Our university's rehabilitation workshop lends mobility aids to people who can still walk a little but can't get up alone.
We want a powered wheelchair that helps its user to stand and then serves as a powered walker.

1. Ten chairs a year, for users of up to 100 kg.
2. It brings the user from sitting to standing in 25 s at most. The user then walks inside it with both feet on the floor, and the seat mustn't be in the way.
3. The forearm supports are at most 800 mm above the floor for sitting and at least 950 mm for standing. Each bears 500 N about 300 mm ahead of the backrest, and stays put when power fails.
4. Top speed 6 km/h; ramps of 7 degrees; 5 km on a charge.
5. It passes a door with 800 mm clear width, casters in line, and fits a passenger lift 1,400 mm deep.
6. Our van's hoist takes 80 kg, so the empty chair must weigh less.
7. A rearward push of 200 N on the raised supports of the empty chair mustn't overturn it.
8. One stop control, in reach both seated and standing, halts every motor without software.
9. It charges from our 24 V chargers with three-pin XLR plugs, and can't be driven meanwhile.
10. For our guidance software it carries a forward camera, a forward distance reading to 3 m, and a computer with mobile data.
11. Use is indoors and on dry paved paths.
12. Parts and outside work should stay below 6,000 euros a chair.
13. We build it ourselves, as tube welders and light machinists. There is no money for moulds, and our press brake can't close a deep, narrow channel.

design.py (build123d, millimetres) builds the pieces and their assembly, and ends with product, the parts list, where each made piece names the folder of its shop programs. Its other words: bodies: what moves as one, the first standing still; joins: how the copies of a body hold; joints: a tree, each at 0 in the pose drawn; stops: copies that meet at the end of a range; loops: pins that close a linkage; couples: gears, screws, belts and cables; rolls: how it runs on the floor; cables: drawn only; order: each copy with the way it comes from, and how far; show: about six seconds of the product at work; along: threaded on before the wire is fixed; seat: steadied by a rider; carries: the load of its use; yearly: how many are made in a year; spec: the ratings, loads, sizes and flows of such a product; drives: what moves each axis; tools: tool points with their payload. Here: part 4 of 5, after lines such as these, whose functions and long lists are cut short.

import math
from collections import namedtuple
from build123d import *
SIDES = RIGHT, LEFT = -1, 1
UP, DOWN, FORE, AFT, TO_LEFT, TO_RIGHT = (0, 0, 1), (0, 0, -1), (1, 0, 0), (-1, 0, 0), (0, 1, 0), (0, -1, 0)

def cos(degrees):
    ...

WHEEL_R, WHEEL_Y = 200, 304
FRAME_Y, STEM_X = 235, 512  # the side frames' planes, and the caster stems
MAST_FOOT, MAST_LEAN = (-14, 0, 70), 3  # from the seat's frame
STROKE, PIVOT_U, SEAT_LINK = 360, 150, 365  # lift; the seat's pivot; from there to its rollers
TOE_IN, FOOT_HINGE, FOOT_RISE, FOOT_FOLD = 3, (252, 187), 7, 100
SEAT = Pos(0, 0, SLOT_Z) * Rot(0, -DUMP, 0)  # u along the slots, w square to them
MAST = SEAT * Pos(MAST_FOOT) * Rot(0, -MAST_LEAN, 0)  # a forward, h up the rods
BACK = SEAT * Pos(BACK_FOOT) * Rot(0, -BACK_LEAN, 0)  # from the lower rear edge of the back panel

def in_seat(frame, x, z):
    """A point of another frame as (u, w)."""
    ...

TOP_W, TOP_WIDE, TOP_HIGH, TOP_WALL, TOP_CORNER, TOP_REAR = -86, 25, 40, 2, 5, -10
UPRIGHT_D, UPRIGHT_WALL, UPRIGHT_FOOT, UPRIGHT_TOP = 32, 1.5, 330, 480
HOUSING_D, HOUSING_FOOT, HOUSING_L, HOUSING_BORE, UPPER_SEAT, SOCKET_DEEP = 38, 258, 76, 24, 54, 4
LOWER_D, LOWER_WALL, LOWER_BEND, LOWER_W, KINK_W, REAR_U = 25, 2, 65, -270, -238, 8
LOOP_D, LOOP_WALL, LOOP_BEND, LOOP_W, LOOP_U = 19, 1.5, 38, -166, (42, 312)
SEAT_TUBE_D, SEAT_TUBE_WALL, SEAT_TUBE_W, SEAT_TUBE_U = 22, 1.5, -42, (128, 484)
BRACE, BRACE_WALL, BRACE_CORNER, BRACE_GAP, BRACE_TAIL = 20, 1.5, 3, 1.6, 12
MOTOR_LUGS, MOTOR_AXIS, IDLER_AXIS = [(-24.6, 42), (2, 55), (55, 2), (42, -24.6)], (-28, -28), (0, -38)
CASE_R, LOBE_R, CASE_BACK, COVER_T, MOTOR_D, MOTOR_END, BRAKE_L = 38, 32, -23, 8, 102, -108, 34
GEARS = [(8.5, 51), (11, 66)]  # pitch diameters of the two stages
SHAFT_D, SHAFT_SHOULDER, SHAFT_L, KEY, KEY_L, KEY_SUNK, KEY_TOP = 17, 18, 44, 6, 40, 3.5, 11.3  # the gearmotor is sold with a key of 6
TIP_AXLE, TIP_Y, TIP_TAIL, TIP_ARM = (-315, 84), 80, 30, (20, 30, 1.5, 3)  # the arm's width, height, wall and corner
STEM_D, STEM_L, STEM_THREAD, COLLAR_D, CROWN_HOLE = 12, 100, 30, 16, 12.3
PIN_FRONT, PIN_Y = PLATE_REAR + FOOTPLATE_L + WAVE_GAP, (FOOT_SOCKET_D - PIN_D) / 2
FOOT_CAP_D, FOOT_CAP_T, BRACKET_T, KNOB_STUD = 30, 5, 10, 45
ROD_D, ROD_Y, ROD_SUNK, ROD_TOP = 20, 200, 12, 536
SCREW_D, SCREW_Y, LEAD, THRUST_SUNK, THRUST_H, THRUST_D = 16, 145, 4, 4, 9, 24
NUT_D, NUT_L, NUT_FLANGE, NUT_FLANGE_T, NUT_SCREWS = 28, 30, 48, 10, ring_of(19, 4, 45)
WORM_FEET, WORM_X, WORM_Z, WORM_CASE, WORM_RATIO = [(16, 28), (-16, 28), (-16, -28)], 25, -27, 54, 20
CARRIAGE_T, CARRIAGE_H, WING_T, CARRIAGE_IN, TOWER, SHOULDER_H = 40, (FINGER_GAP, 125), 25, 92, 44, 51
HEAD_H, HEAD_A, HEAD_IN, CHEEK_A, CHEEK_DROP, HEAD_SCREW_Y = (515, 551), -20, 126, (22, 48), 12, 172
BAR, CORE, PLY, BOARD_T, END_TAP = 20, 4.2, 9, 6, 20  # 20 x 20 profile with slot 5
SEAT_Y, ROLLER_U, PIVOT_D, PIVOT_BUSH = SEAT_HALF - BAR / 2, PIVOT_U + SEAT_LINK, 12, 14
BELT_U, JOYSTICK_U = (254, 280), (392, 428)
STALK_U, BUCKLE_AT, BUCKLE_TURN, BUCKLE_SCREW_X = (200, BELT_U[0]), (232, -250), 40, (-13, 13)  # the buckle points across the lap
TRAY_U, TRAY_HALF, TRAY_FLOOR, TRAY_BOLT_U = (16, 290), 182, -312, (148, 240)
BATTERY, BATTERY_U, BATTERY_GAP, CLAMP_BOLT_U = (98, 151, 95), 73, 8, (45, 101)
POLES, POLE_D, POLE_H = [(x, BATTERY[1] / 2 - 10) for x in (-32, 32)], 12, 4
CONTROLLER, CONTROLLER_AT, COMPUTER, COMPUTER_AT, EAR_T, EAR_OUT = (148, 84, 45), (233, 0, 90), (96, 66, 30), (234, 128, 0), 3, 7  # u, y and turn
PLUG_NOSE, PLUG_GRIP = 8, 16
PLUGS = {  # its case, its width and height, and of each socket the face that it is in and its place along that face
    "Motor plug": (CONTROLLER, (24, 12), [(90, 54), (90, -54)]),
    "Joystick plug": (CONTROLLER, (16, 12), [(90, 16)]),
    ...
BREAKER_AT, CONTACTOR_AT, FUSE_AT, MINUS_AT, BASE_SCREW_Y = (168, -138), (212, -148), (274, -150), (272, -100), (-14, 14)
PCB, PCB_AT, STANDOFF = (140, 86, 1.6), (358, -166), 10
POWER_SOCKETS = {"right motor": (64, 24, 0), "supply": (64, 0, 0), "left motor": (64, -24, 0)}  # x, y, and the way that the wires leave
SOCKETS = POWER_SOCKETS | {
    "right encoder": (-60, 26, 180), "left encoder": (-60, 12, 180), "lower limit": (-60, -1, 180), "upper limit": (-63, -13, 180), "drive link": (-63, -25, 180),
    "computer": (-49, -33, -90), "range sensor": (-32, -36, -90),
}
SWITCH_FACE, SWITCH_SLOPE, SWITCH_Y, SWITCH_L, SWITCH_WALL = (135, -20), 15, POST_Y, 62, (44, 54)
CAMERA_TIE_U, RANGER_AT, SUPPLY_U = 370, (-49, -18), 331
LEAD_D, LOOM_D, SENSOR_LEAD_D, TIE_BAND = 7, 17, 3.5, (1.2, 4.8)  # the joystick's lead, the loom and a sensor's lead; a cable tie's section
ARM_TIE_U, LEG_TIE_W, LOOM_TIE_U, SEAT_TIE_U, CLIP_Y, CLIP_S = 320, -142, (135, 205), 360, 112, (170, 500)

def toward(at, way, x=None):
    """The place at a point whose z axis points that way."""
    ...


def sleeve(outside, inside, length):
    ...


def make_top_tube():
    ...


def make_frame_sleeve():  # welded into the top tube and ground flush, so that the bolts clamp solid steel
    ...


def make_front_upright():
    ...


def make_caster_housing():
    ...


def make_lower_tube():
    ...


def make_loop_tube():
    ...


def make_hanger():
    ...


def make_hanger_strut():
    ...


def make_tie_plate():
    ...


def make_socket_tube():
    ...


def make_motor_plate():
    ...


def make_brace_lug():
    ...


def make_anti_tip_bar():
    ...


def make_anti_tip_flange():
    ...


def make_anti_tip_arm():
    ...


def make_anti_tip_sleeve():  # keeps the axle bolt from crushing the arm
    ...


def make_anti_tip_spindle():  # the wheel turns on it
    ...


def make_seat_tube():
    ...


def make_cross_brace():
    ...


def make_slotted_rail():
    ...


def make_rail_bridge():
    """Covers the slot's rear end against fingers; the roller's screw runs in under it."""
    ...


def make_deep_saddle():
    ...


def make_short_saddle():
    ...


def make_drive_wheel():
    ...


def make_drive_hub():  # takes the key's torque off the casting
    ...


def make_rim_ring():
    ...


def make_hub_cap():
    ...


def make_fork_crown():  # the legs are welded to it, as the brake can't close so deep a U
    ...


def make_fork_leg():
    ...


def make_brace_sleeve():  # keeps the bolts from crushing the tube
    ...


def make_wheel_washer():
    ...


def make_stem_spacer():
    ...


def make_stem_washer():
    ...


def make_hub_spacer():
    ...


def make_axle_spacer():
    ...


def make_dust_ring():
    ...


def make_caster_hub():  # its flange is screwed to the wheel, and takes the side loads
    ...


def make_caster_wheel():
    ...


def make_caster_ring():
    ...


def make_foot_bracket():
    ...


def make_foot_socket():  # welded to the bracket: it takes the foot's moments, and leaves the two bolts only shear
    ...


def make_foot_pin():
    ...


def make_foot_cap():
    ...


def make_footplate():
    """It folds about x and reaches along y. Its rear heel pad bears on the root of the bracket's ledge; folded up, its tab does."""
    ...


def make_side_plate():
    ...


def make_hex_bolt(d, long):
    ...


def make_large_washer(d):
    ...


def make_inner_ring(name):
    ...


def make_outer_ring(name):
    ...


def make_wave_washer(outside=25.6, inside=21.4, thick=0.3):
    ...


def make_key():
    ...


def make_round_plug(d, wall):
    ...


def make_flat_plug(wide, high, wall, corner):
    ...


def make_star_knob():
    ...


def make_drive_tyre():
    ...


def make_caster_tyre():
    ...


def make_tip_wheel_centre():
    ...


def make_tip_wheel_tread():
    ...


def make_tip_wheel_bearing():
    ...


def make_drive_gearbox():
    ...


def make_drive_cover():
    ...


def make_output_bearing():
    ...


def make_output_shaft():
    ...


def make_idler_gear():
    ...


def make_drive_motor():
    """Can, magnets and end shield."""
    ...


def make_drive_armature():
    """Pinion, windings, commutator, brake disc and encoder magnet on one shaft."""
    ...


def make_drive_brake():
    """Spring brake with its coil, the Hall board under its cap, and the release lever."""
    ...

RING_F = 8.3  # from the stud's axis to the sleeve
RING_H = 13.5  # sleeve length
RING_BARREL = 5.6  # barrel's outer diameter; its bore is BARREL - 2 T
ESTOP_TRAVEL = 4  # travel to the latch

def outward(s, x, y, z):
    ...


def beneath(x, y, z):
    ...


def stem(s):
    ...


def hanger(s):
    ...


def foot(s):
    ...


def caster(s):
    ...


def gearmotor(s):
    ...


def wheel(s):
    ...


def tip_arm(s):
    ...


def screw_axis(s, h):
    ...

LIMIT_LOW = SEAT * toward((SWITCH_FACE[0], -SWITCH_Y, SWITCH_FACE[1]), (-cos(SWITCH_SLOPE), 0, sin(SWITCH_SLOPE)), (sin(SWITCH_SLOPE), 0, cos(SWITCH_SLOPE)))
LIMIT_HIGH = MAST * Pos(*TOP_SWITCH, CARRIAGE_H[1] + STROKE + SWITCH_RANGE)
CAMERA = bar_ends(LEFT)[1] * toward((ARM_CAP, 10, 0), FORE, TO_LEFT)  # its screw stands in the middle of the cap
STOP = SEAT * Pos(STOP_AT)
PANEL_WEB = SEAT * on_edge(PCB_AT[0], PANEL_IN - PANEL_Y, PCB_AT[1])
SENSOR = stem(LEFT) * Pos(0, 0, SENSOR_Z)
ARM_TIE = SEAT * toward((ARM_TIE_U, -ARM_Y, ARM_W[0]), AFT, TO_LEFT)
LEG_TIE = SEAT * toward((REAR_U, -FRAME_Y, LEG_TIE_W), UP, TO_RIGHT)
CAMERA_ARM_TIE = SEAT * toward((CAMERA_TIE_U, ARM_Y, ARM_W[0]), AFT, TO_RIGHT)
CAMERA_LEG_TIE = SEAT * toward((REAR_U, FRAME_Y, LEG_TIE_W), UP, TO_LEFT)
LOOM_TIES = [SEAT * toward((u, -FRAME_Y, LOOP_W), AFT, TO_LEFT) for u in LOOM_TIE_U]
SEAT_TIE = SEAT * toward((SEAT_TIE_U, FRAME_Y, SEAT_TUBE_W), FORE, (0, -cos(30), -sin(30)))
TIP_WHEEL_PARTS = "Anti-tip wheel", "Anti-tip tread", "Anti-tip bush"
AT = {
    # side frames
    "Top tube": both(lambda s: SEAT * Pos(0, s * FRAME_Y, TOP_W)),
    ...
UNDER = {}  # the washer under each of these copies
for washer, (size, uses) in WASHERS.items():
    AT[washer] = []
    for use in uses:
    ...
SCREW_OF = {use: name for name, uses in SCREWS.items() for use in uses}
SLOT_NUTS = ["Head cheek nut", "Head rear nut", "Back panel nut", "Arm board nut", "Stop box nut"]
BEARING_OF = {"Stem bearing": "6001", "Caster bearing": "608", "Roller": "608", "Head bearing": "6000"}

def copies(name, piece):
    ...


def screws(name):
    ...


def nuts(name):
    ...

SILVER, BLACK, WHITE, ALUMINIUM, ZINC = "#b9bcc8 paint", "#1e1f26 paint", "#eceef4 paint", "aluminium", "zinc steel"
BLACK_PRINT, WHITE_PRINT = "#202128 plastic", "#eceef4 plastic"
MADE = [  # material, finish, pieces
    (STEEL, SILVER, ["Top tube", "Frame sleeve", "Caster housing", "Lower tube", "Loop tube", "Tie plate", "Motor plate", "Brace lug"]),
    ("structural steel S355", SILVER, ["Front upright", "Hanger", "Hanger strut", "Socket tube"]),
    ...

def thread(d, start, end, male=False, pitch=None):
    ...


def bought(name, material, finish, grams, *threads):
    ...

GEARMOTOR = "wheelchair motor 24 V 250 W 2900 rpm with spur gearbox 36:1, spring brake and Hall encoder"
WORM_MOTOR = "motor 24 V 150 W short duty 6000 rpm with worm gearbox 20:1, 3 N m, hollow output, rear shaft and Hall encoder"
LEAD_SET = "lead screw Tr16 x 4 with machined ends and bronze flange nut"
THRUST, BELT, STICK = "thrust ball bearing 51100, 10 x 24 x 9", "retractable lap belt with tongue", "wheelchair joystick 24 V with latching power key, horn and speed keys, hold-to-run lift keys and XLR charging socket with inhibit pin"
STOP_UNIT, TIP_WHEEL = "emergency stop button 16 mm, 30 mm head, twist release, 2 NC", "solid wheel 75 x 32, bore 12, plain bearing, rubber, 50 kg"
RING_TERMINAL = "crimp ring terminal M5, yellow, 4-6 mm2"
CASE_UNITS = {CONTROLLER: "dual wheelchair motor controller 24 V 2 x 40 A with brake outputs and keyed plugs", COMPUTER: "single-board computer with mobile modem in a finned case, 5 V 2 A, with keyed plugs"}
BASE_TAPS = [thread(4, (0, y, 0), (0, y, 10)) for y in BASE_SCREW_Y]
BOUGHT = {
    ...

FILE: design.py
    "Standoff": bought("hexagon standoff M3 x 10, female-female, brass", "brass", "brass", 1.8, thread(3, (0, 0, 0), (0, 0, STANDOFF / 2)), thread(3, (0, 0, STANDOFF), (0, 0, STANDOFF / 2))),
    "Upright plug": bought("plug for tube dia. 32", "polyethylene", "#b9bcc8 plastic", 4),
    "Seat tube plug": bought("plug for tube dia. 22", "polyethylene", "black plastic", 2),
    "Top tube plug": bought("plug for tube 40 x 25", "polyethylene", "black plastic", 5),
    "Anti-tip plug": bought("plug for tube 30 x 20", "polyethylene", "black plastic", 3),
    "Anti-tip wheel": bought(TIP_WHEEL, "PA6", "grey plastic", 49),
    "Anti-tip bush": bought(TIP_WHEEL, "PA6", "grey plastic", 9),
    "Anti-tip tread": bought(TIP_WHEEL, "rubber", "#26262e rubber", 65),
    "Foot knob": bought("star knob 25 with stud M6", "PA6 and steel", "black plastic", 14, thread(6, (0, 0, 0), (0, 0, -KNOB_STUD), True)),
    **{use: bought("cable tie 4.8 x 200", "PA6", "#b9bcc8 plastic", 1) | {"flexible": True} for use in ("Cable tie", "Arm tie", "Leg tie", "Loom tie", "Seat tube tie", "Camera arm tie", "Camera leg tie")},
    "Cable clip": bought("self-adhesive cable clip", "PA6", WHITE_PRINT, 1.5),
    "Drive tyre": bought("solid tyre 16 x 2.125", "rubber", "#26262e rubber", 1350),
    "Caster tyre": bought("solid tyre 10 x 2", "rubber", "#2c2c36 rubber", 700),
    "Drive gearbox": bought(GEARMOTOR, "aluminium A380", "aluminium", 330),
    "Drive gearbox cover": bought(GEARMOTOR, "aluminium A380", "aluminium", 130),
    "Output bearing": bought(GEARMOTOR, "bearing steel", "ground steel", 40),
    "Output shaft": bought(GEARMOTOR, "steel C45", "bright steel", 380, thread(8, (0, 0, SHAFT_SHOULDER + SHAFT_L), (0, 0, SHAFT_SHOULDER + SHAFT_L - 24))),
    "Idler gear": bought(GEARMOTOR, "steel C45", "grey steel", 120),
    "Drive motor": bought(GEARMOTOR, "steel and ferrite", BLACK, 1050),
    "Drive armature": bought(GEARMOTOR, "steel and copper", "copper", 950),
    "Drive brake": bought(GEARMOTOR, "steel and copper", BLACK_PRINT, 350),
    "Worm gearbox": bought(WORM_MOTOR, "aluminium A380", "aluminium", 170),
    "Worm gearbox cover": bought(WORM_MOTOR, "aluminium A380", "aluminium", 50),
    "Worm wheel": bought(WORM_MOTOR, "phosphor bronze", "bronze", 150),
    "Worm wheel bearing": bought(WORM_MOTOR, "bearing steel", "ground steel", 18),
    "Lift motor": bought(WORM_MOTOR, "steel and ferrite", BLACK, 380),
    "Lift armature": bought(WORM_MOTOR, "steel and copper", "copper", 300),
    "Motor coupling": bought("beam coupling 19 x 22, bores 6, clamp type, 1 N m", "aluminium 7075-T6", ALUMINIUM, 13),
    "Lead screw": bought(LEAD_SET, "steel C45", "#77757e steel", 675, thread(SCREW_D, (0, 0, THRUST_H - THRUST_SUNK), (0, 0, HEAD_H[0]), True, LEAD)),
    "Lead nut": bought(LEAD_SET, "phosphor bronze", "bronze", 220, thread(SCREW_D, (0, 0, -NUT_FLANGE_T), (0, 0, NUT_L), False, LEAD), *[thread(5, (a, y, 0), (a, y, -NUT_FLANGE_T)) for a, y in NUT_SCREWS]),
    "Thrust bearing seat": bought(THRUST, "bearing steel 100Cr6", "ground steel", 7.4),
    "Thrust bearing balls": bought(THRUST, "bearing steel 100Cr6", "bright steel", 5),
    "Thrust bearing washer": bought(THRUST, "bearing steel 100Cr6", "ground steel", 7.6),
    "Joystick case": bought(STICK, "PC-ABS", "#23252e plastic", 420, *[thread(5, (u - sum(JOYSTICK_U) / 2, 0, 0), (u - sum(JOYSTICK_U) / 2, 0, 12)) for u in JOYSTICK_U]),
    "Joystick stick": bought(STICK, "PC-ABS", "#17181d plastic", 40),
    "Belt retractor": bought(BELT, "steel, PP and webbing", BLACK_PRINT, 520, *[thread(5, (u - sum(BELT_U) / 2, 0, 0), (u - sum(BELT_U) / 2, 0, -12)) for u in BELT_U]),
    "Belt tongue": bought(BELT, "mild steel", "chrome", 20),
    "Belt tag": bought(BELT, "PET", WHITE_PRINT, 1),
    "Belt buckle": bought("lap belt buckle", "steel and PP", BLACK_PRINT, 120, *[thread(5, (x, 0, 0), (x, 0, 9)) for x in BUCKLE_SCREW_X]),
    "Battery": bought("sealed lead battery 12 V 12 Ah with M5 terminals", "lead and ABS", "#8b8a84 plastic", 3700, *[thread(5, (x, y, BATTERY[2] + POLE_H), (x, y, BATTERY[2] + POLE_H - 10)) for x, y in POLES]),
    "Cable lug": bought(RING_TERMINAL, "copper", "tin-plated copper", 1.41),
    "Lug sleeve": bought(RING_TERMINAL, "PVC", "yellow plastic", 0.19),
    "Pole boot": bought("insulating boot for an M5 battery terminal", "rubber", "black rubber", 2),
    "Drive controller": bought(CASE_UNITS[CONTROLLER], "aluminium", BLACK, 520),
    "Vision computer": bought(CASE_UNITS[COMPUTER], "aluminium", ALUMINIUM, 190),
    **{name: bought(CASE_UNITS[size], "PA6", "grey plastic", round(wide * high / 25)) for name, (size, (wide, high), _) in PLUGS.items()},
    "Circuit breaker": bought("DC circuit breaker 40 A, a resettable fuse", "PA6", "#c9ced8 plastic", 110, *BASE_TAPS),
    "Main contactor": bought("DC contactor 24 V 80 A with terminal cover and coil diode", "PA6 and copper", "#5f86c8 plastic", 260, *BASE_TAPS),
    "Fuse block": bought("fuse holder with blade fuse 5 A", "PA6", BLACK_PRINT, 25, *BASE_TAPS),
    "Minus bar": bought("covered bus bar 80 A, 4 terminals", "PA6 and brass", BLACK_PRINT, 45, *BASE_TAPS),
    "Limit switch": bought("inductive proximity switch M12, 8 mm range on all metals, 24 V, PNP, normally closed, side outlet", "brass", "chrome", 30, thread(12, (0, 0, 1), (0, 0, SWITCH_L), True, 1)),
    "Range sensor": bought("laser time-of-flight range sensor 5 V, 4 m, beam 2 degrees, class 1, trigger input and pulse output", "ABS", BLACK_PRINT, 12),  # its beam passes between the left shin and the hanger
    "Camera": bought("USB camera module 5 V", "ABS", "#4a4658 plastic", 12),
    "Stop body": bought(STOP_UNIT, "PA6", "black plastic", 5, thread(16, (0, 0, -9.5), (0, 0, -0.5), True, 1)),
    "Stop button": bought(STOP_UNIT, "PA6", "red plastic", 6),
    "Stop nut": bought(STOP_UNIT, "PA6", "grey plastic", 1.5, thread(16, (0, 0, -5.9), (0, 0, -2), False, 1)),
    "Stop contacts": bought(STOP_UNIT, "PA6", "grey plastic", 5),
    "Supply plug": bought("XT60 plug and socket", "PA6", "#f09a3c plastic", 7),
}
PIECES = {name: {"folder": name.lower().replace(" ", "_").replace("-", "_"), "material": material, "finish": finish} for material, finish, some in MADE for name in some}
PIECES["Control board"] = {"folder": "control_board", "material": "FR4", "finish": "#23252b plastic"}
HAND = {RIGHT: "right", LEFT: "left"}


def named(*pieces, side=None):
    """The copies of these pieces, or those of one side."""
    found = []
    for piece in pieces:
        every = [f"{piece}-{k + 1}" for k in range(len(AT[piece]))]
        half = len(every) // 2
        found += {None: every, RIGHT: every[:half], LEFT: every[half:]}[side]
    return found


def with_washers(some):
    return some + [UNDER[copy] for copy in some if copy in UNDER]


def one(piece, side):
    return named(piece, side=side)[0]


def point(place, *at):
    return [round(v, 3) for v in (place * Pos(*at or (0, 0, 0))).position]


def heading(place, way=UP):
    return [round(v, 5) for v in ((place * Pos(way)).position - place.position).normalized()]


def hinge(name, on, place, **more):
    return {"name": name, "type": "hinge", "on": on, "moves": name, "at": point(place), "axis": heading(place), **more}


def joined(how, first, second):
    """Each copy of the first piece to the copy of the second on its side."""
    return [[copy, one(second, s), how] for s in SIDES for copy in named(first, side=s)]


ARM_PIECES = [
    "Carriage", "Guide bush", "Lead nut", "Lead nut screw", "End stop screw", "End stop nut", "Cross tie", "Cross tie screw", "Right arm plate", "Left arm plate", "Arm plate screw", "Arm bar", "Arm bolt", "Arm nut",
    "Post", "Post bolt", "Post nut", "Arm spacer", "Mid bolt", "Mid nut", "Right arm board", "Left arm board", "Arm board screw", "Arm board nut", "Right hand cap", "Left hand cap",
    "Arm cap screw", "Camera", "Camera screw", "Camera arm tie", "Joystick case", "Joystick screw", "Belt retractor", "Belt tongue", "Belt tag", "Belt screw", "Belt buckle", "Buckle screw", "Pivot shaft", "Pivot sleeve", "Pivot screw", "Arm tie",
    "Buckle stalk", "Stalk bolt", "Stalk nut", "Stop box", "Stop box screw", "Stop box nut", "Stop body", "Stop nut", "Stop contacts",
]
SIDE_BODIES = {
    "wheel": ["Drive wheel", "Drive hub", "Drive hub screw", "Drive tyre", "Rim ring", "Rim screw", "Hub cap", "Hub cap screw", "Output shaft", "Wheel key", "Wheel washer", "Wheel screw"],
    "idler": ["Idler gear"],
    "rotor": ["Drive armature"],
    "fork": ["Fork crown", "Fork leg", "Caster stem", "Dust ring", "Stem bearing inner", "Stem spacer", "Stem washer", "Stem nut", "Axle bolt", "Axle nut", "Axle spacer", "Hub spacer", "Caster bearing inner"],
    "caster": ["Caster wheel", "Caster hub", "Caster hub screw", "Caster tyre", "Caster ring", "Caster ring screw", "Caster bearing outer"],
    "footplate": ["Footplate"],
    "screw": ["Lead screw", "Worm wheel", "Thrust bearing washer", "Head bearing inner"],
    "anti-tip wheel": TIP_WHEEL_PARTS,
    "roller": ["Roller outer"],
}
BODIES = {
    "frame": named("Top tube"),
    "arms": with_washers(named(*ARM_PIECES)),
    "seat": named("Seat bar", "Seat rail", "Seat rail screw", "Seat panel", "Seat panel screw", "Pivot bush", "Roller spacer", "Roller inner", "Roller screw"),
    "stick": named("Joystick stick"),
    "worms": named("Lift armature", "Motor coupling"),
    "stop button": named("Stop button"),
    **{f"{HAND[s]} {body}": named(*pieces, side=s) for s in SIDES for body, pieces in SIDE_BODIES.items()},
}
WELDS = [
    ("Caster housing", "Front upright"), ("Top tube", "Front upright"), ("Lower tube", "Caster housing"), ("Lower tube", "Top tube"), ("Loop tube", "Top tube"), ("Hanger", "Front upright"),
    ("Hanger strut", "Front upright"), ("Hanger strut", "Hanger"), ("Tie plate", "Front upright"), ("Tie plate", "Socket tube"), ("Motor plate", "Lower tube"), ("Brace lug", "Lower tube"),
    ("Cross brace", "Seat tube"), ("Slotted rail", "Seat tube"), ("Fork leg", "Fork crown"), ("Frame sleeve", "Top tube"), ("Foot pin", "Foot bracket"), ("Foot socket", "Foot bracket"),
]
PRESSED = [
    ("Stem bearing outer", "Caster housing"), ("Caster bearing outer", "Caster hub"),
    ("Guide bush", "Carriage"), ("Pivot bush", "Seat bar"),  # wrapped bushes are sold oversize for an H7 bore, and drawn as fitted
    ("Head bearing inner", "Lead screw"), ("Thrust bearing washer", "Lead screw"),  # transition fits on j6 journals
    ("Upright plug", "Front upright"), ("Top tube plug", "Top tube"), ("Seat tube plug", "Seat tube"), ("Anti-tip plug", "Anti-tip arm"), ("Pole boot", "Battery"),
]
TIED = {"Cable tie-1": "Lower tube-1", "Arm tie-1": "Arm bar-1", "Leg tie-1": "Lower tube-1", "Loom tie-1": "Loop tube-1", "Loom tie-2": "Loop tube-1", "Seat tube tie-1": "Seat tube-2", "Camera arm tie-1": "Arm bar-3", "Camera leg tie-1": "Lower tube-2"}
JOINS = [
    *[join for pair in WELDS for join in joined("weld", *pair)],  # MIG fillets
    *[join for pair in PRESSED for join in joined("press", *pair)],
    *[[copy, "Anti-tip bar-1", "weld"] for copy in named("Anti-tip flange", "Anti-tip arm")],
    *[[dowel, "Foot beam-1", "press"] for dowel in named("Beam dowel")],  # m6 in H7
    *[["Motor coupling-1", armature, "clamp"] for armature in named("Lift armature")],
    ["Range sensor-1", "Sensor bracket-1", "glue"],
    *[[clip, "Back panel-1", "glue"] for clip in named("Cable clip")],
    *[[tie, tube, "tie"] for tie, tube in TIED.items()], ["Cable tie-1", "Supply plug-1", "tie"],
]
STAGES = [wheel_d / pinion_d for pinion_d, wheel_d in GEARS]
JOINTS = [
    {"name": "lift", "type": "slide", "on": "frame", "moves": "arms", "at": point(MAST, 0, -ROD_Y, sum(CARRIAGE_H) / 2), "axis": heading(MAST), "range": [0, STROKE]},
    hinge("seat", "arms", SEAT * outward(LEFT, PIVOT_U, 0, 0), range=[0, round(math.degrees(math.asin(STROKE * cos(MAST_LEAN) / SEAT_LINK)), 2)]),
    hinge("worms", "frame", AT["Motor coupling"][0]),
    hinge("stop button", "arms", STOP * beneath(0, 0, 0), type="slide", range=[0, ESTOP_TRAVEL], holds_by=["Stop body-1", "Stop button-1"]),
    # The stick doesn't stay where it is put: a spring inside the joystick centres it
    {"name": "stick", "type": "ball", "on": "arms", "moves": "stick", "at": point(AT["Joystick stick"][0]), "axis": heading(SEAT), "range": [-15, 15], "holds_by": ["Joystick case-1", "Joystick stick-1"]},
]
COUPLES, STOPS, DRIVES = [], [], []
for s, hand in HAND.items():
    JOINTS += [
        hinge(f"{hand} wheel", "frame", wheel(s), axis=TO_LEFT),
        hinge(f"{hand} idler", "frame", gearmotor(s) * Pos(IDLER_AXIS), axis=TO_LEFT),
        hinge(f"{hand} rotor", "frame", gearmotor(s) * Pos(*MOTOR_AXIS, MOTOR_END / 2), axis=TO_LEFT),
        hinge(f"{hand} fork", "frame", stem(s) * Pos(0, 0, HOUSING_FOOT + UPPER_SEAT / 2)),
        hinge(f"{hand} caster", f"{hand} fork", caster(s), axis=TO_LEFT),
        hinge(f"{hand} footplate", "frame", foot(s) * toward((PIN_FRONT / 2, 0, 0), (-s, 0, 0)), range=[0, FOOT_FOLD], holds_by=[one("Wave washer", s), one("Footplate", s)]),
        hinge(f"{hand} screw", "frame", screw_axis(s, 0)),
        hinge(f"{hand} anti-tip wheel", "frame", AT["Anti-tip wheel"][s == LEFT]),
        hinge(f"{hand} roller", "seat", SEAT * outward(s, ROLLER_U, FRAME_Y, 0)),
    ]
    COUPLES += [
        {"follows": f"{hand} idler", "drive": f"{hand} wheel", "ratio": -STAGES[1], "between": [one("Idler gear", s), one("Output shaft", s)], "unit": True},
        {"follows": f"{hand} rotor", "drive": f"{hand} idler", "ratio": -STAGES[0], "between": [one("Drive armature", s), one("Idler gear", s)], "unit": True},
        {"follows": f"{hand} screw", "drive": "lift", "ratio": -360 / LEAD, "between": [one("Lead screw", s), one("Lead nut", s)], "unit": True},
        {"follows": "worms", "drive": f"{hand} screw", "ratio": WORM_RATIO, "between": [one("Lift armature", s), one("Worm wheel", s)], "unit": True},
    ]
    STOPS += [{"joint": f"{hand} footplate", "at": at, "between": [one("Footplate", s), one("Foot bracket", s)]} for at in (0, FOOT_FOLD)]
    DRIVES += [{"joint": f"{hand} wheel", "by": [one("Drive motor", s), one("Drive armature", s)], "rated": 25, "peak": 60, "speed": 480, "brake": True}]  # 0.82 N m x 36 x 0.85; 80 rpm is 6 km/h
# Each screw turns 3 N m into 1790 N on a lead of 4 at 38 %, against 1510 N of user, arms and bush friction, and locks itself.
# The coupling joins the two worms into one shaft, so the screws stay in step with or without power; the board holds each motor to 11 A.
DRIVES += [{"joint": "lift", "by": [one("Lift motor", s), one("Lift armature", s)], "rated": 1790, "peak": 2400, "speed": 20} for s in SIDES]


# ---- Order of assembly
def put(piece, side=None, way=None, travel=None, only=None, then=None):
    """Steps for the copies of a piece, each from that way or along its own axis; those that come the same way share a step, after their washers."""
    steps = {}
    for copy in named(piece, side=side) if only is None else [f"{piece}-{k}" for k in only]:
        place = AT[piece][int(copy.rpartition("-")[2]) - 1]
        steps.setdefault(tuple(way or heading(place, FORE if piece in SLOT_NUTS else UP)), []).append(copy)
    length = float(SCREW_OF[piece].rpartition("x")[2]) + 1 if piece in SCREW_OF else 20
    lots = [(came, lot) for came, some in steps.items() for lot in ([UNDER[copy] for copy in some if copy in UNDER], some) if lot]
    if then:  # on the way out, a second move follows
        return [{"put": lot, "path": [[travel * v for v in came], then]} for came, lot in lots]
    return [{"put": lot, "from": came, "travel": travel or length} for came, lot in lots]


def fasten(*pieces, side=None):
    return [step for piece in pieces for step in put(piece, side)]


def together(some, way, travel):
    return [{"put": some, "from": way, "travel": travel}]


def bearing(name, k, travel=12):
    return together([f"{name} inner-{k}", f"{name} outer-{k}"], heading(AT[f"{name} inner"][k - 1]), travel)


def group(name, steps, **way):
    return [{"group": name, "steps": steps}, {"put": [f"@{name}"], **way}]


def first(*some):
    return [{"put": list(some)}]


SEAT_UP, SEAT_DOWN, SEAT_FORE, SEAT_AFT = (heading(SEAT, way) for way in (UP, DOWN, FORE, AFT))
MAST_UP, MAST_DOWN, BACK_FORE = heading(MAST), heading(MAST, DOWN), heading(BACK, FORE)


def side_frame(s):
    ahead, k = heading(hanger(s), FORE), 1 + (s == LEFT)
    return [
        *first(one("Caster housing", s)), *put("Lower tube", s, SEAT_AFT), *put("Front upright", s, UP), *put("Tie plate", way=UP, travel=120, only=[2 * k - 1]), *put("Socket tube", s, ahead), *put("Tie plate", way=UP, travel=80, only=[2 * k]),
        *put("Top tube", s, SEAT_AFT), *put("Frame sleeve", s, travel=26), *put("Loop tube", s, (0, s, 0), 30), *put("Hanger strut", s, ahead), *put("Hanger", s, ahead),
        *put("Motor plate", s, (0, s, 0)), *put("Brace lug", s, (0, -s, 0)), *put("Deep saddle", s, SEAT_UP, 45), *put("Short saddle", s, SEAT_UP, 45), *put("Top tube plug", s),
    ]


def seat_tube(s):
    down_brace = heading(AT["Cross brace"][s + 1], FORE)
    return [*first(one("Seat tube", s)), *put("Cross brace", s, down_brace), *put("Slotted rail", s, SEAT_UP), *put("Seat tube plug", s), *[step for k in (1, 2) for step in put("Brace sleeve", way=(SEAT_AFT, SEAT_FORE)[k - 1], travel=21, only=[2 * s + 2 * k + n for n in (1, 2)])]]

def caster_steps(s):
    k, hand = 1 + (s == LEFT), HAND[s]
    fork = [*first(one("Fork crown", s)), *put("Fork leg", s, DOWN), *put("Caster stem", s, travel=101), *put("Stem washer", travel=100, only=[2 * k - 1]), *put("Dust ring", s, travel=100)]
    spoked = [
        *first(one("Caster wheel", s)), *put("Caster hub", s, (0, -s, 0), 42), *put("Caster hub screw", s), *put("Caster tyre", s, travel=45), *fasten("Caster ring", "Caster ring screw", side=s),
        *bearing("Caster bearing", 2 * k), *put("Hub spacer", s, travel=35), *bearing("Caster bearing", 2 * k - 1),
    ]
    return [
        *bearing("Stem bearing", 2 * k, 175), *put("Stem spacer", s, DOWN, 60), *bearing("Stem bearing", 2 * k - 1),
        *group(f"{hand} fork", fork, **{"from": DOWN, "travel": 102}), *put("Stem washer", travel=162, only=[2 * k]), *put("Stem nut", s, travel=162), *put("Upright plug", s),
        *group(f"{hand} caster wheel", spoked, **{"from": (0.6, 0, -0.8), "travel": 170}), *put("Axle spacer", s, DOWN, 30), *fasten("Axle bolt", "Axle nut", side=s),
        *group(f"{hand} foot bracket", [*first(one("Foot bracket", s)), *put("Foot pin", s, (0, -s, 0)), *put("Foot socket", s, (0, -s, 0))], **{"from": heading(AT["Foot socket"][k - 1], AFT), "travel": 70}),
        *put("Foot bolt", s), *put("Foot knob", s, travel=KNOB_STUD + 2), *put("Foot nut", s), *put("Footplate", s, heading(foot(s), FORE), 140), *fasten("Wave washer", "Foot cap", "Foot cap screw", side=s),
    ]


def motor_steps(s):
    unit = named("Drive gearbox", "Drive gearbox cover", "Output bearing", "Output shaft", "Idler gear", "Drive motor", "Drive armature", "Drive brake", side=s)
    return [*together(unit, (0, -s, 0), 70), *put("Motor bolt", s), *put("Motor nut", s, travel=125), *put("Wheel key", s)]


def wheel_steps(s):
    inner = (0, -s, 0)
    tyred = [*first(one("Drive wheel", s)), *put("Drive hub", s, inner), *put("Drive hub screw", s, travel=40), *put("Drive tyre", s, inner, 70), *put("Rim ring", s, inner, 30), *put("Rim screw", s)]
    return [*group(f"{HAND[s]} drive wheel", tyred, **{"from": (0, s, 0), "travel": 50}), *fasten("Wheel washer", "Wheel screw", "Hub cap", "Hub cap screw", side=s)]


def anti_tip_steps(s):
    k = 1 + (s == LEFT)
    on_axle = [
        *first(one("Anti-tip axle", s)), *put("Anti-tip washer", way=(0, -s, 0), travel=82, only=[2 * k]), *put("Anti-tip spindle", s, (0, -s, 0), 80),
        *together(named(*TIP_WHEEL_PARTS, side=s), (0, -s, 0), 80), *put("Anti-tip washer", way=(0, -s, 0), travel=42, only=[2 * k - 1]),
    ]
    return [*put("Anti-tip plug", s), *put("Anti-tip sleeve", s, travel=22), *group(f"{HAND[s]} anti-tip wheel", on_axle, **{"from": (0, s, 0), "travel": 42}), *put("Anti-tip axle nut", s)]


def lift_steps(s):
    carriage = [
        *first(one("Carriage", s)), *put("Guide bush", s, travel=30), *together(named("Lead nut", "Lead screw", side=s), MAST_DOWN, 440), *put("Lead nut screw", s),
        *group(f"{HAND[s]} end stop", [*first(one("End stop screw", s)), *put("End stop nut", s, MAST_DOWN)], **{"from": MAST_UP, "travel": 20}),
        *together(named("Thrust bearing seat", "Thrust bearing balls", "Thrust bearing washer", side=s), MAST_DOWN, 70), *together(named("Head bearing inner", "Head bearing outer", side=s), MAST_UP, 12),
    ]
    return [*fasten("Guide rod", "Rod foot screw", side=s), *put("Stop collar", s, travel=ROD_TOP + 2), *group(f"{HAND[s]} carriage", carriage, **{"from": MAST_UP, "travel": ROD_TOP})]


def lift_motor(s):
    return named("Worm gearbox", "Worm gearbox cover", "Worm wheel", "Worm wheel bearing", "Lift motor", "Lift armature", side=s)


def arm_steps(s):
    k, out, hand = 1 + (s == LEFT), (0, s, 0), HAND[s]
    lower = first(f"Arm bar-{2 * k - 1}")
    if s == LEFT:
        lower += [*together(named("Belt retractor", "Belt tongue", "Belt tag"), SEAT_DOWN, 20), *put("Belt screw")]
    else:
        stop = [*first("Stop box-1"), *together(named("Stop body", "Stop button"), SEAT_UP, 20), *put("Stop nut", way=SEAT_DOWN, travel=40), *put("Stop contacts", way=SEAT_DOWN, travel=32)]
        lower += [*put("Buckle stalk", way=SEAT_DOWN), *fasten("Stalk bolt", "Stalk nut", "Belt buckle", "Buckle screw")]
        lower += [*put("Stop box nut", travel=95), *group("stop box", stop, **{"from": TO_LEFT, "travel": 20}), *put("Stop box screw")]
    upper = [*first(f"Arm bar-{2 * k}"), *put("Arm board nut", s, travel=110), *put(f"{hand.title()} arm board"), *put("Arm board screw", s)]
    if s == RIGHT:
        upper += [*together(named("Joystick case", "Joystick stick"), SEAT_UP, 20), *put("Joystick screw")]
    caps = [step for cap in ("Right hand cap", "Left hand cap") for step in put(cap, s, heading(AT[cap][k - 1], FORE), 40)]
    arm = [*lower, *put("Arm spacer", s), *group(f"{hand} upper bar", upper, **{"from": SEAT_UP, "travel": 20}), *fasten("Mid bolt", "Mid nut", side=s), *caps, *put("Arm cap screw", s, travel=30)]
    arm += [*put("Post", s, (0, -s, 0)), *fasten("Post bolt", "Post nut", side=s)]
    if s == LEFT:
        arm += fasten("Camera", "Camera screw")
    return [
        *put(f"{hand.title()} arm plate", way=out), *put("Arm plate screw", s), *group(f"{hand} arm", arm, **{"from": out, "travel": 40}), *fasten("Arm bolt", "Arm nut", side=s),
    ]


BACK_STEPS = [
    *first("Back rail-1"), *put("Back upright", RIGHT, TO_RIGHT), *put("Back upright", LEFT, TO_LEFT), *put("Back rail screw"), *put("Back panel nut", travel=100), *put("Head cheek nut", way=heading(BACK), travel=45),
    *put("Right head bracket", way=TO_RIGHT, travel=130), *put("Left head bracket", way=TO_LEFT, travel=130), *put("Head cheek screw"),
    *group("top rail", [*first("Back rail-2"), *put("Head rear nut", travel=60)], **{"from": BACK_FORE, "travel": 35}), *put("Head rail screw"), *put("Head rear screw", travel=55),
    *put("Limit switch", way=MAST_UP, travel=70, only=[2]), *put("Limit switch nut", travel=45, only=[3, 4]),
    *fasten("Back panel", "Back panel screw", "Cable clip"),
]
SEAT_STEPS = [
    *first("Seat bar-1"), *put("Seat rail", way=TO_LEFT), *put("Seat bar", LEFT, TO_LEFT), *fasten("Seat rail screw", "Pivot bush", "Seat panel", "Seat panel screw"),
    *put("Pivot shaft", travel=520), *put("Pivot sleeve", travel=60),
]
TRAY_STEPS = [*first("Battery tray-1"), *fasten("Battery nest", "Circuit breaker", "Main contactor", "Fuse block", "Minus bar", "Base screw", "Drive controller", "Vision computer"), *put("Case screw", travel=50)]
TIP_STEPS = [*first("Anti-tip bar-1"), *[step for s in SIDES for step in put("Anti-tip flange", s, (0, s, 0)) + put("Anti-tip arm", s, heading(tip_arm(s), FORE))]]
WORM_STEPS = [*first(*lift_motor(LEFT)), *put("Motor coupling", way=TO_RIGHT), *together(lift_motor(RIGHT), TO_RIGHT, 20)]
FROM_BEHIND = [[40 * v for v in SEAT_UP], [230 * v for v in SEAT_AFT]]  # the batteries are changed this way, once their poles and the clamp are free
ORDER = [
    *group("right side frame", side_frame(RIGHT)),
    *group("right seat tube", seat_tube(RIGHT), **{"from": SEAT_UP, "travel": 20}),
    *group("left seat tube", seat_tube(LEFT), **{"from": TO_LEFT, "travel": 470}),
    *group("left side frame", side_frame(LEFT), path=[[10 * v for v in SEAT_DOWN], [0, 80, 0]]),
    *put("Crossing washer", way=SEAT_UP, travel=30), *fasten("Crossing bolt"), *put("Crossing nut", travel=14), *put("Lug bolt"), *put("Lug nut", travel=12),
    *[step for s in SIDES for step in motor_steps(s)],
    *group("tray", TRAY_STEPS, **{"from": SEAT_DOWN, "travel": 130}), *put("Tray bolt"), *[step for s in SIDES for step in put("Tray nut", s, travel=12, then=(0, s * 130, 0))],
    *group("anti-tip frame", TIP_STEPS, **{"from": DOWN, "travel": 70}), *put("Anti-tip bolt"), *put("Anti-tip nut", travel=17),
    *[step for s in SIDES for step in anti_tip_steps(s) + wheel_steps(s)],
    *group("board", [*first("Board panel-1"), *fasten("Standoff", "Standoff screw", "Control board", "Board screw")], **{"from": TO_LEFT, "travel": 30}),
    *put("Saddle bolt"), *put("Saddle nut", travel=13), *fasten("Rail bridge", "Bridge screw"),
    *[step for s in SIDES for step in caster_steps(s)],
    *put("Sensor bracket", way=TO_RIGHT), *put("Sensor bracket screw", travel=32), *put("Range sensor"), *put("Supply plug"),
    *put("Side plate", RIGHT, TO_RIGHT), *put("Side plate", LEFT, TO_LEFT), *fasten("Side bolt", "Side nut"), *put("Foot beam", travel=50), *fasten("Beam dowel", "Beam screw"),
    *[step for s in SIDES for step in lift_steps(s)],
    *group("lift motors", WORM_STEPS, **{"from": MAST_DOWN, "travel": 45}), *put("Worm gearbox screw", travel=72, then=[150 * v for v in SEAT_AFT]), *fasten("Cross tie", "Cross tie screw"),
    *group("back", BACK_STEPS, **{"from": MAST_UP, "travel": 130}), *fasten("Rod sleeve", "Rod head screw"), *put("Back packer", way=BACK_FORE, travel=25), *put("Back bolt"), *put("Back nut", travel=12, then=[-300 * v for v in BACK_FORE]),
    *group("lower limit", [*first("Switch bracket-1"), *put("Limit switch", way=heading(LIMIT_LOW, DOWN), travel=30, only=[1]), *put("Limit switch nut", travel=46, only=[1]), *put("Limit switch nut", travel=16, only=[2])], **{"from": TO_RIGHT, "travel": 20}),
    *put("Switch bracket bolt"), *put("Switch bracket nut", travel=12, then=(-150, 0, -70)),
    *group("seat", SEAT_STEPS, **{"from": SEAT_UP, "travel": 50}), *put("Roller spacer"), *bearing("Roller", 1), *bearing("Roller", 2), *put("Roller screw"),
    *[step for s in SIDES for step in arm_steps(s)], *put("Pivot screw"),
    *[step for name in PLUGS for step in put(name, travel=PLUG_NOSE + 2)],
    {"put": named("Battery"), "path": FROM_BEHIND}, *fasten("Battery clamp", "Clamp bolt", "Clamp nut"), *together(named("Cable lug", "Lug sleeve"), SEAT_UP, 20), *fasten("Pole screw", "Pole boot"),
    *[{"put": [tie], "in_place": "tied"} for tie in TIED],
]

# ---- Cables
# 24 V, 40 A: two 12 V 12 Ah batteries in series > 40 A breaker > main contactor > drive controller and, through the XT60, control board, in
#   6 and 4 mm2; all return by the minus bar.
# On and off: breaker > 5 A fuse > a core of the joystick's lead > power key > stop button > a second core > the contactor's coil (0.2 A).
#   Key or button so cuts all four motors without software, and the brakes close; switched off, the chair draws nothing. When power is back,
#   nothing moves until the stick has been centred and the lift keys are free.
# Charging, 2 A: the joystick's XLR socket lies on the fused core, ahead of the key; the charger's third pin locks out stick and lift keys.
# Drive controller: two outputs of 40 A peak for the wheel motors (4 mm2), set to 1 m/s2 at most when speeding up forwards or slowing down in reverse; a 24 V 0.5 A brake output and an encoder input for each, in one
#   cable on the same plug; 24 V and the bus for the joystick, whose lead hangs in a loop with slack for the whole lift; a serial link to the board.
# Control board: a full bridge with a 10 A fuse for each lift motor (8.3 A). A shunt and a comparator hold each to 11 A when rising and 3.2 A
#   when sinking. Each limit switch, on 24 V behind 0.2 A, gates its direction off in hardware, as a broken lead does. A 2 A fuse feeds two
#   converters: 5 V 1 A for logic, encoders and range sensor, and 5 V 3 A for the vision computer, which is shut off when the battery is low.
# Soft stop: the board counts the lift's encoders, stores the count after each move, and slows the arms to 5 mm/s over the last 10 of their
#   rise, so that they come to rest short of the stop screws.
# Vision computer: 5 V (2.2 A with the camera) and a serial link from the board; USB to the camera.
def run(frame, *points, body="frame"):
    return [(body, (frame * Pos(at)).position) for at in points]


def cable(d, colour, *runs):
    """A cable through its points, each with the direction between its neighbours; long stretches lie straight."""
    way = []
    for body, at in (point for some in runs for point in some):
        if way and way[-1][0] == body and (at - way[-1][1]).length > 130:
            step = (at - way[-1][1]).normalized() * 35
            way += [(body, way[-1][1] + step), (body, at - step)]
        way.append((body, at))
    legs = [(b[1] - a[1]).normalized() for a, b in zip(way, way[1:])]
    leads = [legs[0], *[(a + b).normalized() for a, b in zip(legs, legs[1:])], legs[-1]]
    return {"d": d, "finish": f"{colour} rubber", "through": [[body, [round(v, 1) for v in at], [round(v, 3) for v in lead]] for (body, at), lead in zip(way, leads)]}


def plug(name, pole=0):
    """The way out of one of the board's sockets or terminals."""
    x, y, turn = SOCKETS[name]
    return run(PANEL_WEB * Pos(x, y, STANDOFF + PCB[2]) * Rot(0, 0, turn), (0, 5 * pole - 2.5 * (name in POWER_SOCKETS), 4), (12, 5 * pole - 2.5 * (name in POWER_SOCKETS), 4))


def from_case(name, k=0, x=0, out=4):
    """The way out of a plug in the controller or the computer."""
    return run(AT[name][k], (x, 0, PLUG_GRIP), (x, 0, PLUG_GRIP + out))


def from_pole(k):
    return run(AT["Cable lug"][k], *[(RING_F + RING_H + out, 0, RING_BARREL / 2) for out in (0, 8)])


def from_top(at, x, y, high):
    """The way up from a terminal of a part on the tray."""
    return run(SEAT, *[(at[0] + x, at[1] + y, TRAY_FLOOR + high + up) for up in (0, 6)])


def from_supply(end, pole):
    return run(AT["Supply plug"][0], *[(7 * pole - 3.5, end * y, 4) for y in (17, 22)])


def across_board(name, pole, lane):
    """From a terminal at the board's front edge, and slantwise back over the board."""
    w = PCB_AT[1] + SOCKETS[name][1] + 5 * pole
    return plug(name, pole) + run(SEAT, (448, -210, w - 4), (454, -224, w - 10), (438, -236, w - 18), (385 - 7 * lane, -232, -216))


def under_board(lane):
    return run(SEAT, (345 - 7 * lane, -212, -234), (318 - 7 * lane, -180, -230))


def loom(lane):
    """Eight leads in three rows, tied to the right loop tube where it passes the cross braces."""
    x, y = (LOOP_D + LOOM_D) / 2 + 4 * (lane % 3 - 1), 4 * (lane // 3 - 1)
    rear, front = LOOM_TIES
    return run(front, (x, y, -20), (x, y, 5)) + run(rear, (x, y, -5), (x, y, 14))


def from_socket(name, lane):
    return plug(name) + run(SEAT, (266, -209, PCB_AT[1] + SOCKETS[name][1])) + loom(lane)


def to_lift_motor(s, offset):
    return run(SEAT, (96, -200 + offset, -152), (70, -120 + offset, -112)) + run(MAST, (WORM_X + 10 + offset, 21 * s - 14, -128), (WORM_X + offset, 21 * s, -92), (WORM_X + offset, 21 * s, -74))


def beside_battery(s, w, u=140):
    """From the gap ahead of the batteries, aft between one of them and the tray's wall."""
    return run(SEAT, (u, s * 110, w), (u, s * 140, w), (u - 8, s * 160, w), (u - 28, s * 168, w), (70, s * 168, w))


def down_the_back(y):
    return run(BACK, (-25, y, 602), (-19, y, 580), (-5, y, 555), (-4, y, CLIP_S[1] + 10), (-4, y, CLIP_S[0] - 10), (-6, y, 130), (-25, y, 90), (-25, y, 60))


MOTOR_TOP = in_seat(Pos(0, 0, WHEEL_R), *MOTOR_AXIS)
COIL = [run(SEAT, *[(CONTACTOR_AT[0] + x, CONTACTOR_AT[1] + y, TRAY_FLOOR + 70) for y in (21, 28)]) for x in (-5, 5)]
MINUS = [from_top(MINUS_AT, 0, y, 22)[::-1] for y in (-18, -6, 6, 18)]
LIFT_POLES = {RIGHT: (1, 0), LEFT: (0, 1)}  # the terminal's poles for the red and the blue lead: the lift motors are coupled tail to tail, so the right one's are crossed
CABLES = [
    # supply
    cable(5, "red", from_pole(1), run(SEAT, (39, -70, -200), (38, 0, -182), (39, 70, -200)), from_pole(2)[::-1]),
    cable(5, "red", from_pole(0), run(SEAT, (110, -88, -210), (132, -66, -211), (158, -66, -211), (168, -88, -214), (168, -105, -226)), from_top(BREAKER_AT, 0, 29, 60)[::-1]),
    cable(5, "red", from_top(BREAKER_AT, -4, -29, 60), run(SEAT, (166, -167, -215), (176, -165, -194), (196, -160, -184), (209, -157, -192)), from_top(CONTACTOR_AT, 0, -9, 100)[::-1]),
    cable(5, "red", from_top(CONTACTOR_AT, -4, 9, 100), run(SEAT, (207, -134, -193), (205, -120, -187), (204, -106, -193), (204, -102, -208), (206, -110, -245), (208, -114, -272), (208, -108, -285)), from_case("Power plug", x=-5)[::-1]),
    cable(5, "black", from_pole(3), run(SEAT, (110, 80, -210), (135, 46, -214), (190, 0, -236), (245, -50, -250), (266, -74, -262)), MINUS[3]),
    cable(5, "black", from_case("Power plug", x=5), run(SEAT, (222, -108, -286), (234, -114, -272), (250, -108, -258), (266, -98, -264)), MINUS[2]),
    cable(4, "red", from_top(CONTACTOR_AT, 4, 9, 100), run(SEAT, (222, -138, -194), (240, -142, -192), (262, -168, -210), (274, -200, -226), (275, -226, -242), (281, -241, -256), (293, -246, -260)), from_supply(-1, 0)[::-1]),
    cable(4, "black", from_supply(-1, 1), run(SEAT, (294, -251, -265), (281, -249, -257), (277, -232, -248), (282, -206, -242), (290, -175, -240), (286, -140, -250), (275, -122, -268)), MINUS[0]),
    *[cable(4, colour, across_board("supply", pole, pole), from_supply(1, pole)[::-1]) for pole, colour in enumerate(("red", "black"))],
    cable(4, "red", from_top(BREAKER_AT, 4, -29, 60), run(SEAT, (176, -170, -228), (196, -178, -212), (245, -180, -210), (270, -171, -236)), from_top(FUSE_AT, 0, -17, 22)[::-1]),
    # power key, stop button and coil
    cable(2.5, "red", from_case("Joystick plug", x=6), run(SEAT, (164, -22, -282), (170, -28, -266), (205, -50, -254), (250, -100, -246), (270, -127, -258)), from_top(FUSE_AT, 0, 17, 22)[::-1]),
    cable(2.5, "blue", from_case("Joystick plug", x=-6), run(SEAT, (163, -10, -283), (166, -16, -266), (190, -60, -248), (203, -100, -242)), COIL[0][::-1]),
    cable(2.5, "black", COIL[1], run(SEAT, (226, -108, -242), (256, -104, -250), (270, -106, -268)), MINUS[1]),
    cable(4, "black", run(STOP, (-4.4, 0, -32), (-24, 0, -32), body="arms"), run(SEAT, (462, -262, 130), (446, -272, 156), (436, -272, 190), (432, -272, 210), body="arms")),
    # wheel motors; brakes and encoders
    *[cable(7, "black", from_case("Motor plug", s == LEFT, -5 * s), run(SEAT, (152, s * 65, -294), (142, s * 82, -299)), beside_battery(s, -300), run(SEAT, (40, s * 168, -294), (22, s * 169, -268), (6, s * 172, -244), (-22, s * 176, -234), (MOTOR_TOP[0] + 3, s * 180, -250), (MOTOR_TOP[0], s * 180, MOTOR_TOP[1] + 49))) for s in SIDES],
    *[cable(5, "grey", from_case("Motor plug", s == LEFT, 5 * s), run(SEAT, (148, s * 56, -290), (138, s * 78, -291)), beside_battery(s, -292), run(SEAT, (46, s * 164, -288), (20, s * 160, -276), (4, s * 150, -282), (-4, s * 130, -300), (-6, s * 120, -320)), run(SEAT, (MOTOR_TOP[0] + 34, s * 120, MOTOR_TOP[1]))) for s in SIDES],
    # joystick
    cable(
        LEAD_D, "black", run(SEAT, (392, -268, 209), (384, -262, 188), (358, -278, 148), body="arms"), run(ARM_TIE, *[((BAR + LEAD_D) / 2, 0, z) for z in (-10, 8)], body="arms"),
        run(SEAT, (288, -281, 126), (281, -277, 95), (282, -268, 0), (284, -266, -150), (266, -266, -275), body="arms"),
        run(SEAT, (200, -264, -312), (120, -265, -255), (50, -265, -212), (12, -259, -184)), run(LEG_TIE, *[((LOWER_D + LEAD_D) / 2, 0, z) for z in (-14, -4, 4)]),
        run(SEAT, (0, -251, -121), (-20, -239, -111), (-24, -210, -118), (-4, -186, -150), (34, -174, -232), (52, -170, -268)), beside_battery(RIGHT, -281)[::-1], run(SEAT, (140, -50, -280), (148, -25, -286)), from_case("Joystick plug")[::-1],
    ),
    # lift motors and their encoders
    *[cable(3, colour, across_board(f"{HAND[s]} motor", LIFT_POLES[s][pole], 3 + s + pole), under_board(3 + s + pole), run(SEAT, (275, -168 + 2 * s + 4 * pole, -198), (250, -194, -180)), loom(5 + s + pole), to_lift_motor(s, 4 * pole - 6)) for s in SIDES for pole, colour in enumerate(("red", "blue"))],
    *[cable(3.5, "black", from_socket(f"{HAND[s]} encoder", 1 + s), to_lift_motor(s, 5)) for s in SIDES],
    # sensors and links
    cable(3.5, "black", from_socket("lower limit", 1), run(SEAT, (80, -205, -140), (20, -195, -75), (-10, -222, -54), (-8, -250, -54), (20, -262, -58), (52, -274, -54)), run(LIMIT_LOW, (-25, 0, SWITCH_L + 3), (-5, 0, SWITCH_L + 3))),
    cable(3.5, "black", run(LIMIT_HIGH, (0, -5, SWITCH_L + 3.5), (0, -20, SWITCH_L + 3.5), (8, -85, SWITCH_L + 1), (11, -106, SWITCH_L - 1)), down_the_back(CLIP_Y + 4), run(SEAT, (95, 20, -40), (98, -190, -148)), from_socket("upper limit", 3)[::-1]),
    cable(  # the camera's lies in the slot of the left arm's lower bar, then hangs in a loop as the joystick's does
        SENSOR_LEAD_D, "black", run(CAMERA, (-20, 0, 3), (-29, 0, 1), (-33, -4, -8), (-31, -11, -20), body="arms"),
        run(SEAT, (540, 281, 141), (522, 287, 139), (504, 291, 139), (470, 291, 139), (440, 291, 139), (408, 291, 139), body="arms"),
        run(CAMERA_ARM_TIE, *[((BAR + SENSOR_LEAD_D) / 2, 0, z) for z in (-10, 8)], body="arms"),
        run(SEAT, (342, 281, 126), (332, 276, 95), (326, 268, 0), (306, 266, -150), (272, 266, -275), body="arms"),
        run(SEAT, (200, 264, -312), (120, 265, -255), (50, 265, -212), (12, 259, -184)), run(CAMERA_LEG_TIE, *[((LOWER_D + SENSOR_LEAD_D) / 2, 0, z) for z in (-14, -4, 4)]),
        run(SEAT, (0, 251, -121), (-20, 239, -111), (-24, 210, -118), (-4, 186, -150), (34, 174, -232), (52, 170, -268)), beside_battery(LEFT, -281)[:0:-1], run(SEAT, (150, 131, -283), (157, 128, -292)), from_case("Camera plug")[::-1],
    ),
    cable(3.5, "black", plug("drive link"), run(SEAT, (268, -205, -194), (261, -193, -202), (270, -175, -213), (290, -150, -224), (312, -70, -262), (314, -42, -284), (306, -31, -289)), from_case("Link plug")[::-1]),
    cable(3.5, "black", plug("computer"), run(SEAT, (309, -206, -226), (312, -180, -246), (322, -80, -276), (324, 80, -294), (318, 108, -297)), from_case("Computer plug")[::-1]),
    cable(3.5, "black", plug("range sensor"), run(SEAT, (326, -206, -226), (326, -185, -234), (296, -110, -190), (272, 0, -150), (276, 190, -70), (312, 217, -53)), run(SEAT_TIE, *[((SEAT_TUBE_D + SENSOR_LEAD_D) / 2, 0, z) for z in (-16, -5, 5, 12)]), run(SEAT, (396, 216, -52), (440, 212, -58), (466, 198, -85)), run(SENSOR, (-30, -52, 6), (-12, *RANGER_AT), (10, *RANGER_AT))),
]

if __name__ == "__main__":
    assembly = Compound(children=[
        *copies("Top tube", make_top_tube()),  # Top tube
        *copies("Frame sleeve", make_frame_sleeve()),  # Frame sleeve
        *copies("Front upright", make_front_upright()),  # Front upright
        *copies("Caster housing", make_caster_housing()),  # Caster housing
        *copies("Lower tube", make_lower_tube()),  # Lower tube
        *copies("Loop tube", make_loop_tube()),  # Loop tube
        *copies("Hanger", make_hanger()),  # Hanger
        *copies("Hanger strut", make_hanger_strut()),  # Hanger strut
        *copies("Tie plate", make_tie_plate()),  # Tie plate
        *copies("Socket tube", make_socket_tube()),  # Socket tube
        *copies("Motor plate", make_motor_plate()),  # Motor plate
        *copies("Brace lug", make_brace_lug()),  # Brace lug
        *copies("Upright plug", make_round_plug(UPRIGHT_D, UPRIGHT_WALL)),  # Upright plug
        *copies("Top tube plug", make_flat_plug(TOP_WIDE, TOP_HIGH, TOP_WALL, TOP_CORNER)),  # Top tube plug
        *copies("Deep saddle", make_deep_saddle()),  # Deep saddle
        *copies("Short saddle", make_short_saddle()),  # Short saddle
        *screws("Saddle bolt"),  # Saddle bolt
        *nuts("Saddle nut"),  # Saddle nut
        *copies("Seat tube", make_seat_tube()),  # Seat tube
        *copies("Seat tube plug", make_round_plug(SEAT_TUBE_D, SEAT_TUBE_WALL)),  # Seat tube plug
        *copies("Cross brace", make_cross_brace()),  # Cross brace
        *copies("Brace sleeve", make_brace_sleeve()),  # Brace sleeve
        *copies("Slotted rail", make_slotted_rail()),  # Slotted rail
        *copies("Rail bridge", make_rail_bridge()),  # Rail bridge
        *screws("Bridge screw"),  # Bridge screw
        *screws("Lug bolt"),  # Lug bolt
        *nuts("Lug nut"),  # Lug nut
        *screws("Crossing bolt"),  # Crossing bolt
        *copies("Crossing washer", sleeve(16, 8.4, BRACE_GAP)),  # Crossing washer
        *nuts("Crossing nut"),  # Crossing nut
        *copies("Drive gearbox", make_drive_gearbox()),  # Drive gearbox
        *copies("Drive gearbox cover", make_drive_cover()),  # Drive gearbox cover
        *copies("Output shaft", make_output_shaft()),  # Output shaft
        *copies("Drive motor", make_drive_motor()),  # Drive motor
        *copies("Drive armature", make_drive_armature()),  # Drive armature
        *copies("Drive brake", make_drive_brake()),  # Drive brake
        *copies("Idler gear", make_idler_gear()),  # Idler gear
        *copies("Output bearing", make_output_bearing()),  # Output bearing
        *screws("Motor bolt"),  # Motor bolt
        *nuts("Motor nut"),  # Motor nut
        *copies("Wheel key", make_key()),  # Wheel key
        *copies("Drive wheel", make_drive_wheel()),  # Drive wheel
        *copies("Drive hub", make_drive_hub()),  # Drive hub
        *screws("Drive hub screw"),  # Drive hub screw
        *copies("Drive tyre", make_drive_tyre()),  # Drive tyre
        *copies("Rim ring", make_rim_ring()),  # Rim ring
        *screws("Rim screw"),  # Rim screw
        *copies("Wheel washer", make_wheel_washer()),  # Wheel washer
        *screws("Wheel screw"),  # Wheel screw
        *copies("Hub cap", make_hub_cap()),  # Hub cap
        *screws("Hub cap screw"),  # Hub cap screw
        *copies("Anti-tip bar", make_anti_tip_bar()),  # Anti-tip bar
        *copies("Anti-tip flange", make_anti_tip_flange()),  # Anti-tip flange
        *screws("Anti-tip bolt"),  # Anti-tip bolt
        *nuts("Anti-tip nut"),  # Anti-tip nut
        *copies("Anti-tip arm", make_anti_tip_arm()),  # Anti-tip arm
        *copies("Anti-tip plug", make_flat_plug(*TIP_ARM)),  # Anti-tip plug
        *copies("Anti-tip sleeve", make_anti_tip_sleeve()),  # Anti-tip sleeve
        *copies("Anti-tip washer", make_large_washer(8)),  # Anti-tip washer
        *copies("Anti-tip spindle", make_anti_tip_spindle()),  # Anti-tip spindle
        *copies("Anti-tip wheel", make_tip_wheel_centre()),  # Anti-tip wheel
        *copies("Anti-tip bush", make_tip_wheel_bearing()),  # Anti-tip bush
        *copies("Anti-tip tread", make_tip_wheel_tread()),  # Anti-tip tread
        *screws("Anti-tip axle"),  # Anti-tip axle
        *nuts("Anti-tip axle nut"),  # Anti-tip axle nut
        *copies("Fork crown", make_fork_crown()),  # Fork crown
        *copies("Fork leg", make_fork_leg()),  # Fork leg
        *copies("Caster stem", make_hex_bolt(STEM_D, STEM_L)),  # Caster stem
        *copies("Dust ring", make_dust_ring()),  # Dust ring
        *copies("Stem bearing inner", make_inner_ring(BEARING_OF["Stem bearing"])),  # Stem bearing inner
        *copies("Stem bearing outer", make_outer_ring(BEARING_OF["Stem bearing"])),  # Stem bearing outer
        *copies("Stem spacer", make_stem_spacer()),  # Stem spacer
        *copies("Stem washer", make_stem_washer()),  # Stem washer
        *nuts("Stem nut"),  # Stem nut
        *copies("Caster wheel", make_caster_wheel()),  # Caster wheel
        *copies("Caster hub", make_caster_hub()),  # Caster hub
        *screws("Caster hub screw"),  # Caster hub screw
        *copies("Caster tyre", make_caster_tyre()),  # Caster tyre
        *copies("Caster ring", make_caster_ring()),  # Caster ring
        *screws("Caster ring screw"),  # Caster ring screw
        *copies("Caster bearing inner", make_inner_ring(BEARING_OF["Caster bearing"])),  # Caster bearing inner
        *copies("Caster bearing outer", make_outer_ring(BEARING_OF["Caster bearing"])),  # Caster bearing outer
        *copies("Hub spacer", make_hub_spacer()),  # Hub spacer
        *copies("Axle spacer", make_axle_spacer()),  # Axle spacer
        *screws("Axle bolt"),  # Axle bolt
        *nuts("Axle nut"),  # Axle nut
        *copies("Foot bracket", make_foot_bracket()),  # Foot bracket
        *copies("Foot socket", make_foot_socket()),  # Foot socket
        *copies("Foot pin", make_foot_pin()),  # Foot pin
        *copies("Footplate", make_footplate()),  # Footplate
        *copies("Wave washer", make_wave_washer()),  # Wave washer
        *copies("Foot cap", make_foot_cap()),  # Foot cap
        *screws("Foot cap screw"),  # Foot cap screw
        *screws("Foot bolt"),  # Foot bolt
        *copies("Foot knob", make_star_knob()),  # Foot knob
        *nuts("Foot nut"),  # Foot nut
        *copies("Side plate", make_side_plate()),  # Side plate
        *screws("Side bolt"),  # Side bolt
        *nuts("Side nut"),  # Side nut
